**Kick-off: two-jaw gear puller**

Mobile mechanics and small repair shops need a hand tool that draws gears, pulleys and ball bearings off their shafts. They carry it with their spanners, so it has to be small and have nothing loose to lose. We plan 20,000 a year.

**What it must do**
- Draw parts of 25 to 65 mm outside diameter. The part's back face may lie up to 55 mm from the shaft's end, and the part must come right off in one run, without resetting the tool.
- Draw rings out of bores of 65 to 80 mm as well. The user changes over by hand, without tools.
- Pull 16 kN at any of these settings, with no lasting bend in any piece.
- Need no more than 200 N of hand force at the end of a 200 mm spanner at that pull.
- Hold the pull when the user lets go of the spanner.

**What it must fit**
- A 14 mm spanner or socket.
- The 60 degree centre holes in shaft ends, DIN 332 A1.6 to A2.5. It must centre itself there.
- A tool-roll pocket of 125 x 135 x 25 mm, fully assembled.
- Mass: 450 g at most.

**Where it lives**
Damp vans and oily benches. It is wiped down at best, and must still move freely by hand.

**Who makes it**
Our own drop forge, with its machine shop and cold headers. Two limits matter. Our forging dies are two halves that meet in one flat plane. The presses on the assembly bench can't form hardened steel, so anything closed or bent at assembly must still be soft there.

Please come back with a layout, the load sums, a process for each piece and an honest list of what remains weak.

# The design

## What the pull does to the tool

I rate the tool at 17.8 kN, to leave room above the 16 kN asked. Two jaws share it, 8.9 kN each. Three things follow:

- The beam that joins the jaws is bent hardest in the middle, where a hole for the drive weakens it.
- The jaws are loaded off their own line, so they bend and try to swing off the part.
- The drive is a long column in compression that also carries the spanner's torque.

## Choosing the layout

| Choice | Options | Verdict |
|---|---|---|
| Number of jaws | Two; three at 120 degrees | Three on a 40 mm radius measure 60 mm across the flat, and the pocket is 25 mm. **Two.** |
| Jaw mounting | Pivoting arms; sliding jaws with clamp screws; sliding jaws with a closed eye | A 6 mm pivot pin in double shear sees only 157 MPa, so strength doesn't rule pivots out. But pivot pins must come out for the change to bores, and clamp screws need a tool. **Closed eye.** |
| Beam | Plain 20 x 20 bar; thin arms with a central boss | The plain bar weighs about 330 g and leaves 120 g for everything else. **Thin arms and boss.** |
| Screw | M10, M12, M14; coarse or fine | See below. **M12 x 1.75.** |

## A screw that stays straight and stays put

Fully run in, 93.5 mm of screw and ball hangs below the bar. If the bar is free to sway, an M10 with its 8.2 mm root buckles at about 13 kN, below the rating. The M12's 9.75 mm root gives 26 kN, or about 25 with its thinner nose. M14 would leave 3 mm of metal on each side of the hole in a 20 mm boss instead of 4 mm.

With friction of 0.15 in the thread and behind the tip, the torque is 17.8 kN x (1.75/2π + 0.15 x (6.27 + 3)) mm = 30 N m, or 150 N on the spanner. A 1 mm pitch saves only about 5% and needs 55 turns for 55 mm instead of 31. The lead angle is 2.9 degrees against a friction angle of 8.5, so the screw holds its load.

A 6 mm ball in the nose centres the tool and keeps the rubbing radius small. It stands 2 mm out. In an A2.5 centre the nose stays 0.4 mm off the shaft. The ball sits on a round floor at 17.8 kN / 28 mm² = 630 MPa.

Wound back past its thread, the screw would come right out, so a soft steel ring sits in a groove right under the thread. It is 12.6 mm wide and stops on the plain rim of the tapped hole's mouth; a ring under 12 mm would bear on the thread's first turn and could burr it. The groove leaves the nose 7.5 mm thick, at 17.8 kN / 44 mm² = 400 MPa.

The jaw heads rise about 6 mm above the bar. The hexagon goes on to 18.2 mm, which leaves 12 mm for the spanner.

## The bar's weak middle

With the jaws fully apart, each hook pulls 35 mm from the screw. The boss sees 8.9 kN x 35 mm = 312 N m over about 480 mm³, or 650 MPa. The arms are 9 mm thick and 20 mm high. Where they leave the boss they see about 330 MPa, so they can take shallow pockets, 1.4 mm deep, to save mass.

The boss also bends out of round, which the beam sum leaves out. Its front is therefore 7 mm wide and runs into the arms with a 10 mm radius. I estimate 950 MPa in that blend, against a yield of about 1,050 at 38 HRC; this is to be tested.

## Jaws that lock under load

The hook bears about 3 mm inboard of the eye's inner edge, so the pull cocks the jaw until the eye bites on the bar's top and bottom. With 0.3 mm of play this takes 1.4 degrees, and the hook moves out 2.5 mm, plus the shank's flex. With 1 mm of play it would move about 8 mm, more than the hook's whole 6.6 mm projection. The eye is therefore broached close on height.

Just below the knee the shank sees 8.9 kN x 13.6 mm over about 129 mm³, plus 90 MPa of tension: 1,030 MPa. That is too close to yield at 38 HRC, so the jaws go to 48 HRC, which yields at about 1,400. The hook's face is raked 6 degrees to take up the jaw's flex.

## Keeping the jaws on without tools

A spring pin near each end of the bar stands 2.3 mm proud and stops the jaw. Pressed flush with about 8 N, it lets the jaw off to be turned hook outward. A fixed pin or an end screw would need a tool. The pin is trapped by staking the bore's mouth, so it can't be lost. The bar's ends must stay soft for that, and hardening stops 43.9 mm from the middle.

## Materials and routes

| Piece | Material | Route | What it asks of the shape |
|---|---|---|---|
| Crossbar | 42CrMo4, 38 HRC between the stops | Drop forge, mill sliding edges, drill and tap, harden, phosphate and oil | Parting in the middle plane, 5 degree draft, sloped pockets |
| Forcing screw | 42CrMo4, 38 HRC | Cold head, turn nose and groove, cut thread, harden, grind cup, phosphate and oil | Relief under the collar; nose smaller than the thread's root |
| Jaw (2) | 42CrMo4, 48 HRC | Drop forge, mill hook and eye, broach eye, harden, tumble, chrome, bake against hydrogen cracks | Flat parting, 5 degree draft, stock on the hook's face |
| Stop pin (2) | 23MnB4, 38 HRC | Cold head, harden, tumble, zinc plate | One shoulder, loose fits |
| Stop spring (2) | Spring steel, 0.45 mm wire | Coil, close ends, oil | 11 mm free, 9.3 mm fitted |
| Ball | Bought, 6 mm | Press in | Cup 0.02 mm under size |
| Screw's ring | Mild steel C10, left soft | Turn, slit, zinc plate, press shut on the nose | Groove right under the screw's thread; a 3.2 mm slit, so that it passes the nose while open |

At 20,000 bars and 40,000 jaws a year, forging dies are worth having.

## Putting it together

1. Drop a spring and a pin into each bore, hold the pin down and stake the mouth.
2. Press each pin and slide a jaw on from that end.
3. Press the ball into the screw.
4. Oil the screw, run it in from the pins' side and press its ring shut on the nose.

## Check against the brief

| Target | Verdict |
|---|---|
| 20,000 a year | Routes chosen for it; not costed |
| Parts of 25 to 65 mm | Met: 22 to 76 mm between the jaws; the hooks' tips open to only 63 mm, so for larger parts the hooks are swung out by hand or put on from the side |
| 55 mm deep, one run | Met for bores over 12.6 mm: 58 mm with the screw's ring against the bar; the tip ends about 12 mm past the hooks. Smaller bores don't let the ring in, but nose and ball stand 23.5 - 1.5 = 22 mm below it, so parts up to 22 mm thick come off as well; **missed** for thicker ones. With nose and jaws 12 mm shorter the limit would be 10 mm. The longer jaws' hooks move out about 1 mm further under the pull, 0.3 by cocking and an estimated 0.8 by flex; whether they hold, and whether the present ones do, has to be tried at 17.8 kN. Bores under 8.3 mm don't take the nose at all, so parts with those stay **missed**; do they or thicker ones matter to the buyer? |
| Bores of 65 to 80 mm | Met where the screw has a shaft to push on: about 56 to 91 mm. **Missed** on a floor: the tip ends only 5.7 mm past the hooks' undersides, too little to free a ring. A bridge to push on would be a loose piece, against the brief; does the buyer want one for that? |
| 16 kN, no lasting bend | **Missed in the strict sense**, see below |
| 200 N on the spanner | Met: 150 N at 17.8 kN |
| Holds when let go | Met: lead angle 2.9 degrees, friction angle 8.5 |
| Change over by hand | Met: about 8 N on each pin |
| 14 mm spanner | Met: 13.85 mm across flats |
| Centres A1.6 to A2.5 | Met for centring; in A1.6 and A2 the ball bears on the hole's edge and may bruise it |
| Pocket | Met: 110 x 133 x 21 mm, screw run in |
| 450 g | About 416 g as drawn, which leaves 34 g for thicker hooks and blend; to be weighed up once they are sized |
| Nothing loose to lose | Met when the screw is wound back by hand: its ring keeps it in, at the price of 6 mm of reach; a spanner may force the ring off, see below. Met for the rest |
| Damp and oil | To be tested |

Weak spots, each open until its change or test is done:

- **Hook root.** With the load at mid hook, the root sees 8.9 kN x 3.35 mm over about 46 mm³, or 650 MPa. With the work on the hook's tip this doubles to nearly 1,300, and the 2 mm root radius concentrates it past yield at the surface, at 16 kN too. I expect a set of about 0.02 degrees. A thicker hook would need more room behind the part, but it must grow until its root stays below yield at 16 kN; the size has to be worked out.
- **Boss thread.** The end turns probably yield at their surface, and the bore closes on the screw by an estimated 0.08 mm at full pull. A 6H/6g thread may have only 0.034 mm of play, so the screw's thread must be cut smaller, by a size to be worked out. Both are to be tested.
- **Reversed jaws at full spread.** The hooks then pull 49 mm out. Scaled from the 950 MPa above, the boss's blend sees 1,330 MPa, past yield at its surface. In an 80 mm bore at 16 kN it just reaches yield, so the blend needs more metal, by a sum still to do. It may stop the jaws at most 1.5 mm sooner on each side, or they no longer close on a 25 mm part.
- **No torque limit.** If friction drops to 0.10, 30 N m gives 25 kN. A snapping hook could hit the user, so the jaws must be sized and tempered to bend open before anything breaks, which pulls to destruction have to prove. With the bar free to sway, the screw buckles at about 25 kN too, so the jaws must be sized to open below that load, and the same pulls must check that it stays straight until they do. The model that follows has neither the thicker hooks nor the fuller blend, nor jaws proven to bend open, and must not be released without them.
- **Screw's ring.** A shoulder only 0.4 mm high holds it on the nose. That stops a screw wound back by hand, but a spanner may force the ring off, and the screw can then come out. The groove must be deeper, and the ring's slit wider to match; both sizes are still to be worked out.
- **Soft bar ends.** At full spread the eye's lower outer edge bears on unhardened steel and may mark it. With the jaws reversed it is the upper outer edge, which carries the whole pull. The hardening can't reach that edge, since the pin's staked mouth there must stay soft. The jaws must therefore stop at least 2.3 mm sooner, with the pins left where they are; how has to be settled before release.
- **Large centres and plain shaft ends.** In a larger centre the nose's rim bears, and on a soft plain end the ball leaves a dent. The instructions must warn of both.

design.py (build123d, millimetres) builds the pieces and their assembly, and ends with product, the parts list, where each made piece names the folder of its shop programs. Its other words: bodies: what moves as one, the first standing still; joins: how the copies of a body hold; joints: a tree, each at 0 in the pose drawn; after: joints that move first; holds_by: the pair that keeps a setting, or hand, or load; stops: copies that meet at the end of a range; springs: their two ends; order: each copy with the way it comes from, and how far; show: about six seconds of the product at work; stands: false if it is held, hung or bolted down; set: formed after fitting; comes_out: pulls right out; yearly: how many are made in a year; spec: the ratings, loads, sizes and flows of such a product; turn: leaves its place by turning; lead: screwed in along its way; aside: pushed off its place meanwhile.

FILE: design.py
"""Two-jaw sliding-arm gear puller."""
from math import acos, cos, degrees, pi, radians, tan

from build123d import *


THREAD_D, PITCH = 12, 1.75  # ISO 261 M12, 6H/6g
DRAFT = 5  # of both forgings
PULL = 17800  # N, the rating
FRICTION = 0.15  # of oiled phosphate, in the thread and behind the ball

# Crossbar, forged with its parting in the middle plane
BAR_L, BAR_T, BAR_H = 110, 9, 20
BAR_STOCK = 1  # milled off both sliding edges
BAR_BOW, BAR_CORNER_R, BAR_EDGE_R = 1.3, 3.6, 3
BOSS_T, BOSS_FLAT, BOSS_R, BLEND_R = 20, 7, 3.5, 10
POCKET = [(11, -5, 2.2), (50, -5, 2.5), (50, 5, 2.5), (21.5, 5, 4)]  # x, z, corner radius
POCKET_DEPTH, POCKET_SLOPE, POCKET_FLOOR_R = 1.4, 35, 1
MOUTH_D = 13  # countersinks of the thread
STOP_X = 47.5
DENT_D, DENT_DEPTH = 5.2, 0.6  # left by the staking punch
LIP_D, LIP_H = 2.9, 1.1  # metal staked over the stop pin's shoulder
BORE_D, BORE_DEPTH = 3.9, 13

# Forcing screw; z runs from the underside of the collar
HEX_AF = 14 - 0.15  # ISO 272 hexagon for a 14 mm spanner or socket, in the middle of its tolerance
HEX_CORNER_D, HEX_TOP, HEX_BEVEL = 15.7, 18.2, 1
CROWN_D, CROWN_R, CROWN_RISE, HEAD_H = 12.2, 0.8, 0.3, 19.5
COLLAR_D, COLLAR_H, COLLAR_BEVEL = 16.5, 2.5, 0.4  # its top is flat inside the bevel
RELIEF_D, RELIEF_L, RELIEF_R = 9.7, 4.5, 1.5  # lets the collar seat on the boss
CREST_D, ROOT_D, ROOT_W, FLANK_ANGLE = 11.9, 9.75, 0.3, 60  # the thread's play comes off the screw
THREAD_START, THREAD_END, THREAD_CHAMFER = 2.6, 90, 1.2  # the thread starts in the middle of the relief
NOSE_D, NOSE_END, NOSE_R = 8.3, 111.5, 0.6  # reaches through 22 mm of a bore that the ring can't enter
GROOVE_D, GROOVE_L = 7.5, 1.5  # right under the thread, for the ring
BALL_D, BALL_PROUD = 6, 2  # seats in a shaft's 60 degree centre, DIN 332 A1.6 to A2.5, with the nose clear
CUP_D = BALL_D - 0.02  # its mouth grips the ball, and its round floor takes the thrust

# Screw ring, pressed shut in the groove to keep the screw in the bar
RING_D, RING_BORE, RING_H = 12.6, GROOVE_D - 0.02, 1.4  # stops on the rim of the thread's mouth
RING_SLIT = 3.2  # closes when the ring is pressed shut

# Jaw, forged like the bar; x runs outward from the middle of its head, z up from the middle of the bar
JAW_T, JAW_W, JAW_TOP_SLOPE, JAW_EDGE_R = 8.2, 21, 10, 1
JAW_FRONT = [  # x, z, corner radius
    (-JAW_T / 2, 19, 0), (-JAW_T / 2, 0, 45), (3, -24, 20), (-3.5, -90.9, 3.5),  # inner face
    (-10.3, -90.1, 1.5), (-10.6, -93.6, 1.5), (2.6, -100.7, 5),  # hook, with the stock on its face, and heel
    (11.8, -23, 8), (JAW_T / 2, 0, 40), (JAW_T / 2, 14.5, 5), (1.5, 19, 0)]  # outer face
JAW_SIDE = [  # y, z, corner radius; the widths of head, shank and hook follow from the pull
    (0, 15, 0), (-7, 14.2, 6), (-JAW_W / 2, 8.5, 8), (-JAW_W / 2, -10, 20), (-6.4, -23, 12),
    (-6.2, -86, 15), (-3.5, -103, 0), (0, -103, 0)]
HOOK_X, HOOK_Z, HOOK_L, HOOK_RAKE, HOOK_ROOT_R = -3.7, -91.8, 6.7, 6, 2
EYE_W, EYE_H, EYE_R = BAR_T + 1.2, BAR_H + 0.3, 1  # square to the bar and close on its height
EYE_Z = (BAR_H - EYE_H) / 2  # the jaw hangs with the eye's top flat on the bar
JAW_COCK = 1.4  # degrees that the hook can swing out before the eye binds on both edges of the bar

# Stop pin, pressed flush to take a jaw off, and its spring
PIN_D, PIN_PROUD, PIN_DOME = 2.6, 2.3, 0.8
SHOULDER_D, SHOULDER_H = 3.6, 2
TAIL_D = 2  # guides the spring and bottoms in the bore
SPRING_D, WIRE_D, SPRING_COILS, SPRING_FREE = 3.4, 0.45, 8, 11
SHOULDER_DEPTH = DENT_DEPTH + LIP_H
SPRING_L = BORE_DEPTH - SHOULDER_DEPTH - SHOULDER_H
PIN_TRAVEL = PIN_PROUD + 0.5  # it bottoms below flush
TAIL_L = SPRING_L - PIN_TRAVEL

# Places
BALL_Z = -NOSE_END - BALL_PROUD + BALL_D / 2
RING_Z = -THREAD_END - GROOVE_L  # on the groove's lower side
TOP_Z = NOSE_END + BALL_PROUD
BAR_Z = TOP_Z - BAR_H / 2
JAW_X = STOP_X - PIN_D / 2 - JAW_T / 2
JAW_TRAVEL = 27.5  # from the stop pin to the boss, with the screw wound back
JAW_OFF = 20  # from the stop pin until the eye is off the bar
HEX_TURN = 25


def rounded_outline(corners):
    """A face through (u, v, corner radius) points."""
    with BuildSketch() as outline:
        with BuildLine():
            Polyline([corner[:2] for corner in corners], close=True)
        make_face()
        for u, v, radius in corners:
            if radius:
                fillet(outline.vertices().sort_by_distance((u, v, 0))[0], radius)
    return outline.sketch


def off_parting(edge):
    return edge.bounding_box().max.Y < -1


def crossbar_forging():
    x, z = BAR_L / 2 - BAR_BOW, BAR_H / 2 + BAR_STOCK
    swing = degrees(acos(1 - (BOSS_T - BAR_T) / 2 / (BOSS_R + BLEND_R)))
    with BuildPart() as bar:
        with BuildSketch(Plane.XZ) as front:
            with BuildLine():
                ThreePointArc((x, -z), (BAR_L / 2, 0), (x, z))
                mirror(about=Plane.YZ)
                Line((-x, z), (x, z))
                Line((-x, -z), (x, -z))
            make_face()
            fillet(front.vertices(), BAR_CORNER_R)
        extrude(amount=BOSS_T / 2 + 1, taper=DRAFT)
        # The boss and its blends into the arms
        with BuildSketch():
            with BuildLine():
                flat = Line((0, -BOSS_T / 2), (BOSS_FLAT / 2, -BOSS_T / 2))
                shoulder = JernArc(flat @ 1, flat % 1, BOSS_R, swing)
                blend = JernArc(shoulder @ 1, shoulder % 1, BLEND_R, -swing)
                Polyline(blend @ 1, (BAR_L, -BAR_T / 2), (BAR_L, 0), (0, 0), flat @ 0)
            make_face()
            mirror(about=Plane.YZ)
        extrude(amount=BAR_H, both=True, mode=Mode.INTERSECT)
        fillet(bar.edges().filter_by(off_parting).sort_by(Axis.X)[-1], BAR_EDGE_R)  # runs on all round
        # Pockets
        with BuildSketch(Plane.XZ.offset(BAR_T / 2)):
            add(rounded_outline(POCKET))
            mirror(about=Plane.YZ)
        extrude(amount=-POCKET_DEPTH, taper=POCKET_SLOPE, mode=Mode.SUBTRACT)
        fillet(bar.edges(Select.LAST).group_by(Axis.Y)[-1], POCKET_FLOOR_R)
        mirror(about=Plane.XZ)  # the back is like the front
    return bar.part


def make_crossbar(staked=True):
    with BuildPart() as bar:
        add(crossbar_forging())
        Box(2 * BAR_L, 2 * BOSS_T, BAR_H, mode=Mode.INTERSECT)
        with Locations(Plane.XY.offset(BAR_H / 2), Plane.YX.offset(BAR_H / 2)):
            CounterSinkHole(THREAD_D / 2, MOUTH_D / 2, counter_sink_angle=90)  # tapped M12; drawn plain
        with Locations((-STOP_X, 0, BAR_H / 2), (STOP_X, 0, BAR_H / 2)):
            Hole(BORE_D / 2, BORE_DEPTH)
            if staked:
                Cylinder(BORE_D / 2, SHOULDER_DEPTH, align=(Align.CENTER, Align.CENTER, Align.MAX))
                CounterBoreHole(LIP_D / 2, DENT_D / 2, DENT_DEPTH, SHOULDER_DEPTH)
    return bar.part


def jaw_forging():
    with BuildPart() as jaw:
        with BuildSketch(Plane.XZ):
            add(rounded_outline(JAW_FRONT))
        extrude(amount=JAW_W / 2 + 0.5, taper=DRAFT)
        with BuildSketch(Plane.YZ.rotated((0, JAW_TOP_SLOPE, 0))):
            add(rounded_outline(JAW_SIDE))
        extrude(amount=2 * JAW_W, both=True, mode=Mode.INTERSECT)
        fillet(jaw.edges().filter_by(off_parting).sort_by(Axis.Z)[0], JAW_EDGE_R)  # runs on all round
        mirror(about=Plane.XZ)
    return jaw.part


def make_jaw():
    with BuildPart() as jaw:
        add(jaw_forging())
        with BuildSketch(Plane.YZ), Locations((0, EYE_Z)):
            RectangleRounded(EYE_W, EYE_H, EYE_R)
        extrude(amount=JAW_W, both=True, mode=Mode.SUBTRACT)
        # The hook's face is milled square to the shank; its rake takes up the jaw's flex under the pull
        with BuildSketch(Plane.XZ), Locations(Location((HOOK_X, HOOK_Z), -HOOK_RAKE)):
            RectangleRounded(2 * HOOK_L, 2 * HOOK_L, HOOK_ROOT_R, align=(Align.MAX, Align.MIN))
        extrude(amount=JAW_W, both=True, mode=Mode.SUBTRACT)
    return jaw.part


def screw_head_section():
    """Half section of the collar, the hexagon over its corners, and the crown."""
    return rounded_outline([
        (0, 0, 0), (COLLAR_D / 2, 0, 0), (COLLAR_D / 2, COLLAR_H - COLLAR_BEVEL, 0), (HEX_CORNER_D / 2, COLLAR_H, 0),
        (HEX_CORNER_D / 2, HEX_TOP - HEX_BEVEL, 0), (CROWN_D / 2, HEX_TOP, 0),
        (CROWN_D / 2, HEAD_H - CROWN_RISE, CROWN_R), (CROWN_D / 4, HEAD_H, 25), (0, HEAD_H, 0)])


def thread_groove():
    """One right-hand turn of the vee, rising from z = 0."""
    mouth = ROOT_W + (THREAD_D - ROOT_D) * tan(radians(FLANK_ANGLE / 2))
    with BuildPart() as groove:
        with BuildLine() as path:
            Helix(PITCH, PITCH, THREAD_D / 2)
        with BuildSketch(Plane.XZ):
            Polygon((ROOT_D / 2, -ROOT_W / 2), (THREAD_D / 2, -mouth / 2), (THREAD_D / 2, mouth / 2),
                    (ROOT_D / 2, ROOT_W / 2), align=None)
        sweep(path=path.line, is_frenet=True)
    return groove.part


def make_forcing_screw():
    turns = round((THREAD_END - THREAD_START) / PITCH) + 1
    with BuildPart() as screw:
        with BuildSketch(Plane.XZ):
            add(screw_head_section())
            # Shank, nose and the ball's cup
            add(rounded_outline([
                (0, 0, 0), (0, -NOSE_END, 0), (NOSE_D / 2, -NOSE_END, NOSE_R), (NOSE_D / 2, -THREAD_END - GROOVE_L, 0),
                (GROOVE_D / 2, -THREAD_END - GROOVE_L, 0), (GROOVE_D / 2, -THREAD_END, 0),
                (CREST_D / 2 - THREAD_CHAMFER, -THREAD_END, 0), (CREST_D / 2, THREAD_CHAMFER - THREAD_END, 0), (CREST_D / 2, 0, 0)]))
            with Locations((0, BALL_Z - BALL_D / 2)):
                SlotCenterToCenter(BALL_D, CUP_D, rotation=90, mode=Mode.SUBTRACT)
            with Locations((RELIEF_D / 2 + RELIEF_R, -THREAD_START)):
                SlotOverall(RELIEF_L, 2 * RELIEF_R, rotation=90, mode=Mode.SUBTRACT)
        revolve(axis=Axis.Z)
        with BuildSketch(Plane.XY.offset(COLLAR_H)):
            Circle(COLLAR_D)
            RegularPolygon(HEX_AF / 2, 6, major_radius=False, mode=Mode.SUBTRACT)
        extrude(amount=HEAD_H, mode=Mode.SUBTRACT)
        with Locations([(0, 0, -THREAD_START - (k + 1) * PITCH) for k in range(turns)]):
            add(thread_groove(), mode=Mode.SUBTRACT)
    return screw.part


def make_screw_ring(shut=True):
    """Turned wide enough to pass the nose, and slit so that it can be pressed shut."""
    spread = 0 if shut else RING_SLIT / pi
    with BuildPart() as ring:
        with BuildSketch():
            Circle((RING_D + spread) / 2)
            Circle((RING_BORE + spread) / 2, mode=Mode.SUBTRACT)
            if not shut:
                with Locations((RING_D / 2, 0)):
                    Rectangle(RING_D, RING_SLIT, mode=Mode.SUBTRACT)
        extrude(amount=RING_H)
    return ring.part


def stop_pin_section():
    """Half section; z runs from the top of the shoulder."""
    top, bottom = SHOULDER_DEPTH + PIN_PROUD, -SHOULDER_H - TAIL_L
    with BuildSketch() as section:
        with BuildLine():
            Polyline((0, top), (0, bottom), (TAIL_D / 2, bottom), (TAIL_D / 2, -SHOULDER_H), (SHOULDER_D / 2, -SHOULDER_H),
                     (SHOULDER_D / 2, 0), (PIN_D / 2, 0), (PIN_D / 2, top - PIN_DOME))
            TangentArc((0, top), (PIN_D / 2, top - PIN_DOME), tangent=(1, 0))
        make_face()
    return section.sketch


def make_stop_pin():
    with BuildPart() as pin:
        with BuildSketch(Plane.XZ):
            add(stop_pin_section())
        revolve(axis=Axis.Z)
    return pin.part


def make_stop_spring():
    with BuildPart() as spring:
        with BuildSketch():
            Circle(SPRING_D / 2)
            Circle(SPRING_D / 2 - WIRE_D, mode=Mode.SUBTRACT)
        extrude(amount=SPRING_L)
    return spring.part


def make_tip_ball():
    with BuildPart() as ball:
        Sphere(BALL_D / 2)
    return ball.part


if __name__ == "__main__":
    jaw, pin, spring = make_jaw(), make_stop_pin(), make_stop_spring()
    assembly = Compound(children=[
        Location((0, 0, BAR_Z)) * make_crossbar(),  # Crossbar-1
        Location((0, 0, TOP_Z), (0, 0, HEX_TURN)) * make_forcing_screw(),  # Forcing screw-1
        Location((0, 0, TOP_Z + BALL_Z)) * make_tip_ball(),  # Tip ball-1
        Location((0, 0, TOP_Z + RING_Z)) * make_screw_ring(),  # Screw ring-1
        Location((-JAW_X, 0, BAR_Z), (0, 0, 180)) * jaw,  # Jaw-1
        Location((JAW_X, 0, BAR_Z)) * jaw,  # Jaw-2
        *[Location((x, 0, TOP_Z - SHOULDER_DEPTH)) * pin for x in (-STOP_X, STOP_X)],  # Stop pin
        *[Location((x, 0, TOP_Z - BORE_DEPTH)) * spring for x in (-STOP_X, STOP_X)],  # Stop spring
    ])

SIDES = [(1, "left", -1), (2, "right", 1)]  # copy, name, way along x
RING_RISE = -RING_Z - RING_H - BAR_H + (MOUTH_D - RING_D) / 2  # until the ring meets the mouth's 45 degree rim
OUT = -360 * RING_RISE / PITCH  # degrees that wind the screw back until its ring stops it
BACK = OUT / 2  # the nose is well clear of the hooks
GRIP = 20  # the jaws close on a gear of about 35 mm
FLANK_R = (THREAD_D - 0.65 * PITCH) / 2 / cos(radians(FLANK_ANGLE / 2))  # the arm of the thread's friction
TORQUE = round(PULL * (PITCH / (2 * pi) + FRICTION * (FLANK_R + BALL_D / 2)) / 1000)  # N m that give the rated pull
product = {
    "name": "Two-jaw sliding-arm gear puller",
    "yearly": 20000,
    "pieces": {
        "Crossbar": {"folder": "crossbar", "material": "alloy steel 42CrMo4", "finish": "#5a4e4b phosphated steel", "set": True,
                     "threads": [{"male": False, "d": THREAD_D, "pitch": PITCH, "from": [0, 0, BAR_H / 2], "to": [0, 0, -BAR_H / 2]}]},
        "Forcing screw": {"folder": "forcing_screw", "material": "alloy steel 42CrMo4", "finish": "#5e524a phosphated steel",
                          "threads": [{"male": True, "d": THREAD_D, "pitch": PITCH, "from": [0, 0, -THREAD_START - RELIEF_L / 2],
                                       "to": [0, 0, THREAD_CHAMFER - THREAD_END]}]},
        "Screw ring": {"folder": "screw_ring", "material": "mild steel C10", "finish": "zinc steel", "set": True},
        "Jaw": {"folder": "jaw", "material": "alloy steel 42CrMo4", "finish": "chrome"},
        "Stop pin": {"folder": "stop_pin", "material": "bolt steel 23MnB4", "finish": "zinc steel"},
        "Stop spring": {"folder": "stop_spring", "material": "spring steel", "finish": "spring steel"},
        "Tip ball": {"bought": f"BALL {BALL_D}"},
    },
    "bodies": {
        "bar": ["Crossbar-1", "Stop spring-1", "Stop spring-2"],
        "screw": ["Forcing screw-1", "Tip ball-1", "Screw ring-1"],
        **{f"{side} jaw": [f"Jaw-{n}"] for n, side, _ in SIDES},
        **{f"{side} pin": [f"Stop pin-{n}"] for n, side, _ in SIDES},
    },
    "joins": [["Forcing screw-1", "Tip ball-1", "press"], ["Forcing screw-1", "Screw ring-1", "press"]],
    "joints": [
        {"name": "drive", "type": "screw", "on": "bar", "moves": "screw", "at": [0, 0, BAR_Z], "axis": [0, 0, -1],
         "pitch": PITCH, "range": [OUT, 0]},
        # A jaw stops on its pin at 0; the pin is pressed only to take it off or turn it round, not to slide it inward
        # The pull cocks it about the eye's inner top edge; a finger can also rock it 3 degrees inward on the outer edge
        *[{"name": side, "type": "turn-slide", "on": "bar", "moves": f"{side} jaw", "at": [way * (JAW_X - JAW_T / 2), 0, TOP_Z],
           "axis": [way, 0, 0], "about": [0, -way, 0], "range": {"slide": [-JAW_TRAVEL, JAW_OFF], "turn": [0, JAW_COCK]},
           "after": {"drive": BACK, f"{side} stop": PIN_TRAVEL}, "comes_out": True, "holds_by": [f"Jaw-{n}", "Crossbar-1"]}
          for n, side, way in SIDES],
        *[{"name": f"{side} stop", "type": "slide", "on": "bar", "moves": f"{side} pin", "at": [way * STOP_X, 0, TOP_Z],
           "axis": [0, 0, -1], "range": [0, PIN_TRAVEL]} for _, side, way in SIDES],
    ],
    "stops": [
        {"joint": "drive", "at": 0, "between": ["Forcing screw-1", "Crossbar-1"]},
        {"joint": "drive", "at": OUT, "between": ["Screw ring-1", "Crossbar-1"]},
        *[{"joint": f"{side}.{move}", "at": at, "between": [f"Jaw-{n}", "Crossbar-1"]}
          for n, side, _ in SIDES for move, at in (("slide", -JAW_TRAVEL), ("turn", 0), ("turn", JAW_COCK))],
        *[{"joint": f"{side} stop", "at": at, "between": [f"Stop pin-{n}", "Crossbar-1"]}
          for n, side, _ in SIDES for at in (0, PIN_TRAVEL)],
    ],
    "springs": [{"copy": f"Stop spring-{n}", "from": ["bar", [way * STOP_X, 0, TOP_Z - BORE_DEPTH]],
                 "to": [f"{side} pin", [way * STOP_X, 0, TOP_Z - BORE_DEPTH + SPRING_L]]} for n, side, way in SIDES],
    "order": [
        {"put": ["Crossbar-1"]},
        {"put": ["Stop spring-1", "Stop spring-2"], "from": [0, 0, 1], "travel": 20},
        {"put": ["Stop pin-1", "Stop pin-2"], "from": [0, 0, 1], "travel": 20},
        *[{"put": [f"Jaw-{n}"], "from": [way, 0, 0], "travel": JAW_OFF + 5, "aside": {f"Stop pin-{n}": [0, 0, -PIN_TRAVEL]}}
          for n, _, way in SIDES],
        {"group": "spindle", "steps": [{"put": ["Forcing screw-1"]}, {"put": ["Tip ball-1"], "from": [0, 0, -1], "travel": 10}]},
        {"put": ["@spindle"], "from": [0, 0, 1], "travel": 117, "lead": PITCH, "at": [0, 0, BAR_Z]},
        {"put": ["Screw ring-1"], "from": [0, 0, -1], "travel": 30},
    ],
    "show": [
        {"move": {"drive": BACK}, "seconds": 1.5},
        {"move": {"left.slide": -GRIP, "right.slide": -GRIP}, "seconds": 1},
        {"move": {"drive": 0, "left.turn": JAW_COCK, "right.turn": JAW_COCK}, "seconds": 2.5, "steady": True},
        {"move": {"left.slide": 0, "right.slide": 0, "left.turn": 0, "right.turn": 0}, "seconds": 1},
    ],
    "stands": False,
    "spec": {
        "size": [BAR_L, JAW_W, TOP_Z + HEAD_H],
        "loads": [{"joint": "drive", "newton_metres": TORQUE},
                  {"on": "Tip ball-1", "newtons": PULL, "way": [0, 0, 1], "at": [0, 0, 0]},
                  *[{"on": f"Jaw-{n}", "newtons": PULL / 2, "way": [0, 0, -1],
                     "at": [way * (JAW_X + HOOK_X - HOOK_L / 2), 0, BAR_Z + HOOK_Z]} for n, _, way in SIDES]],
    },
}
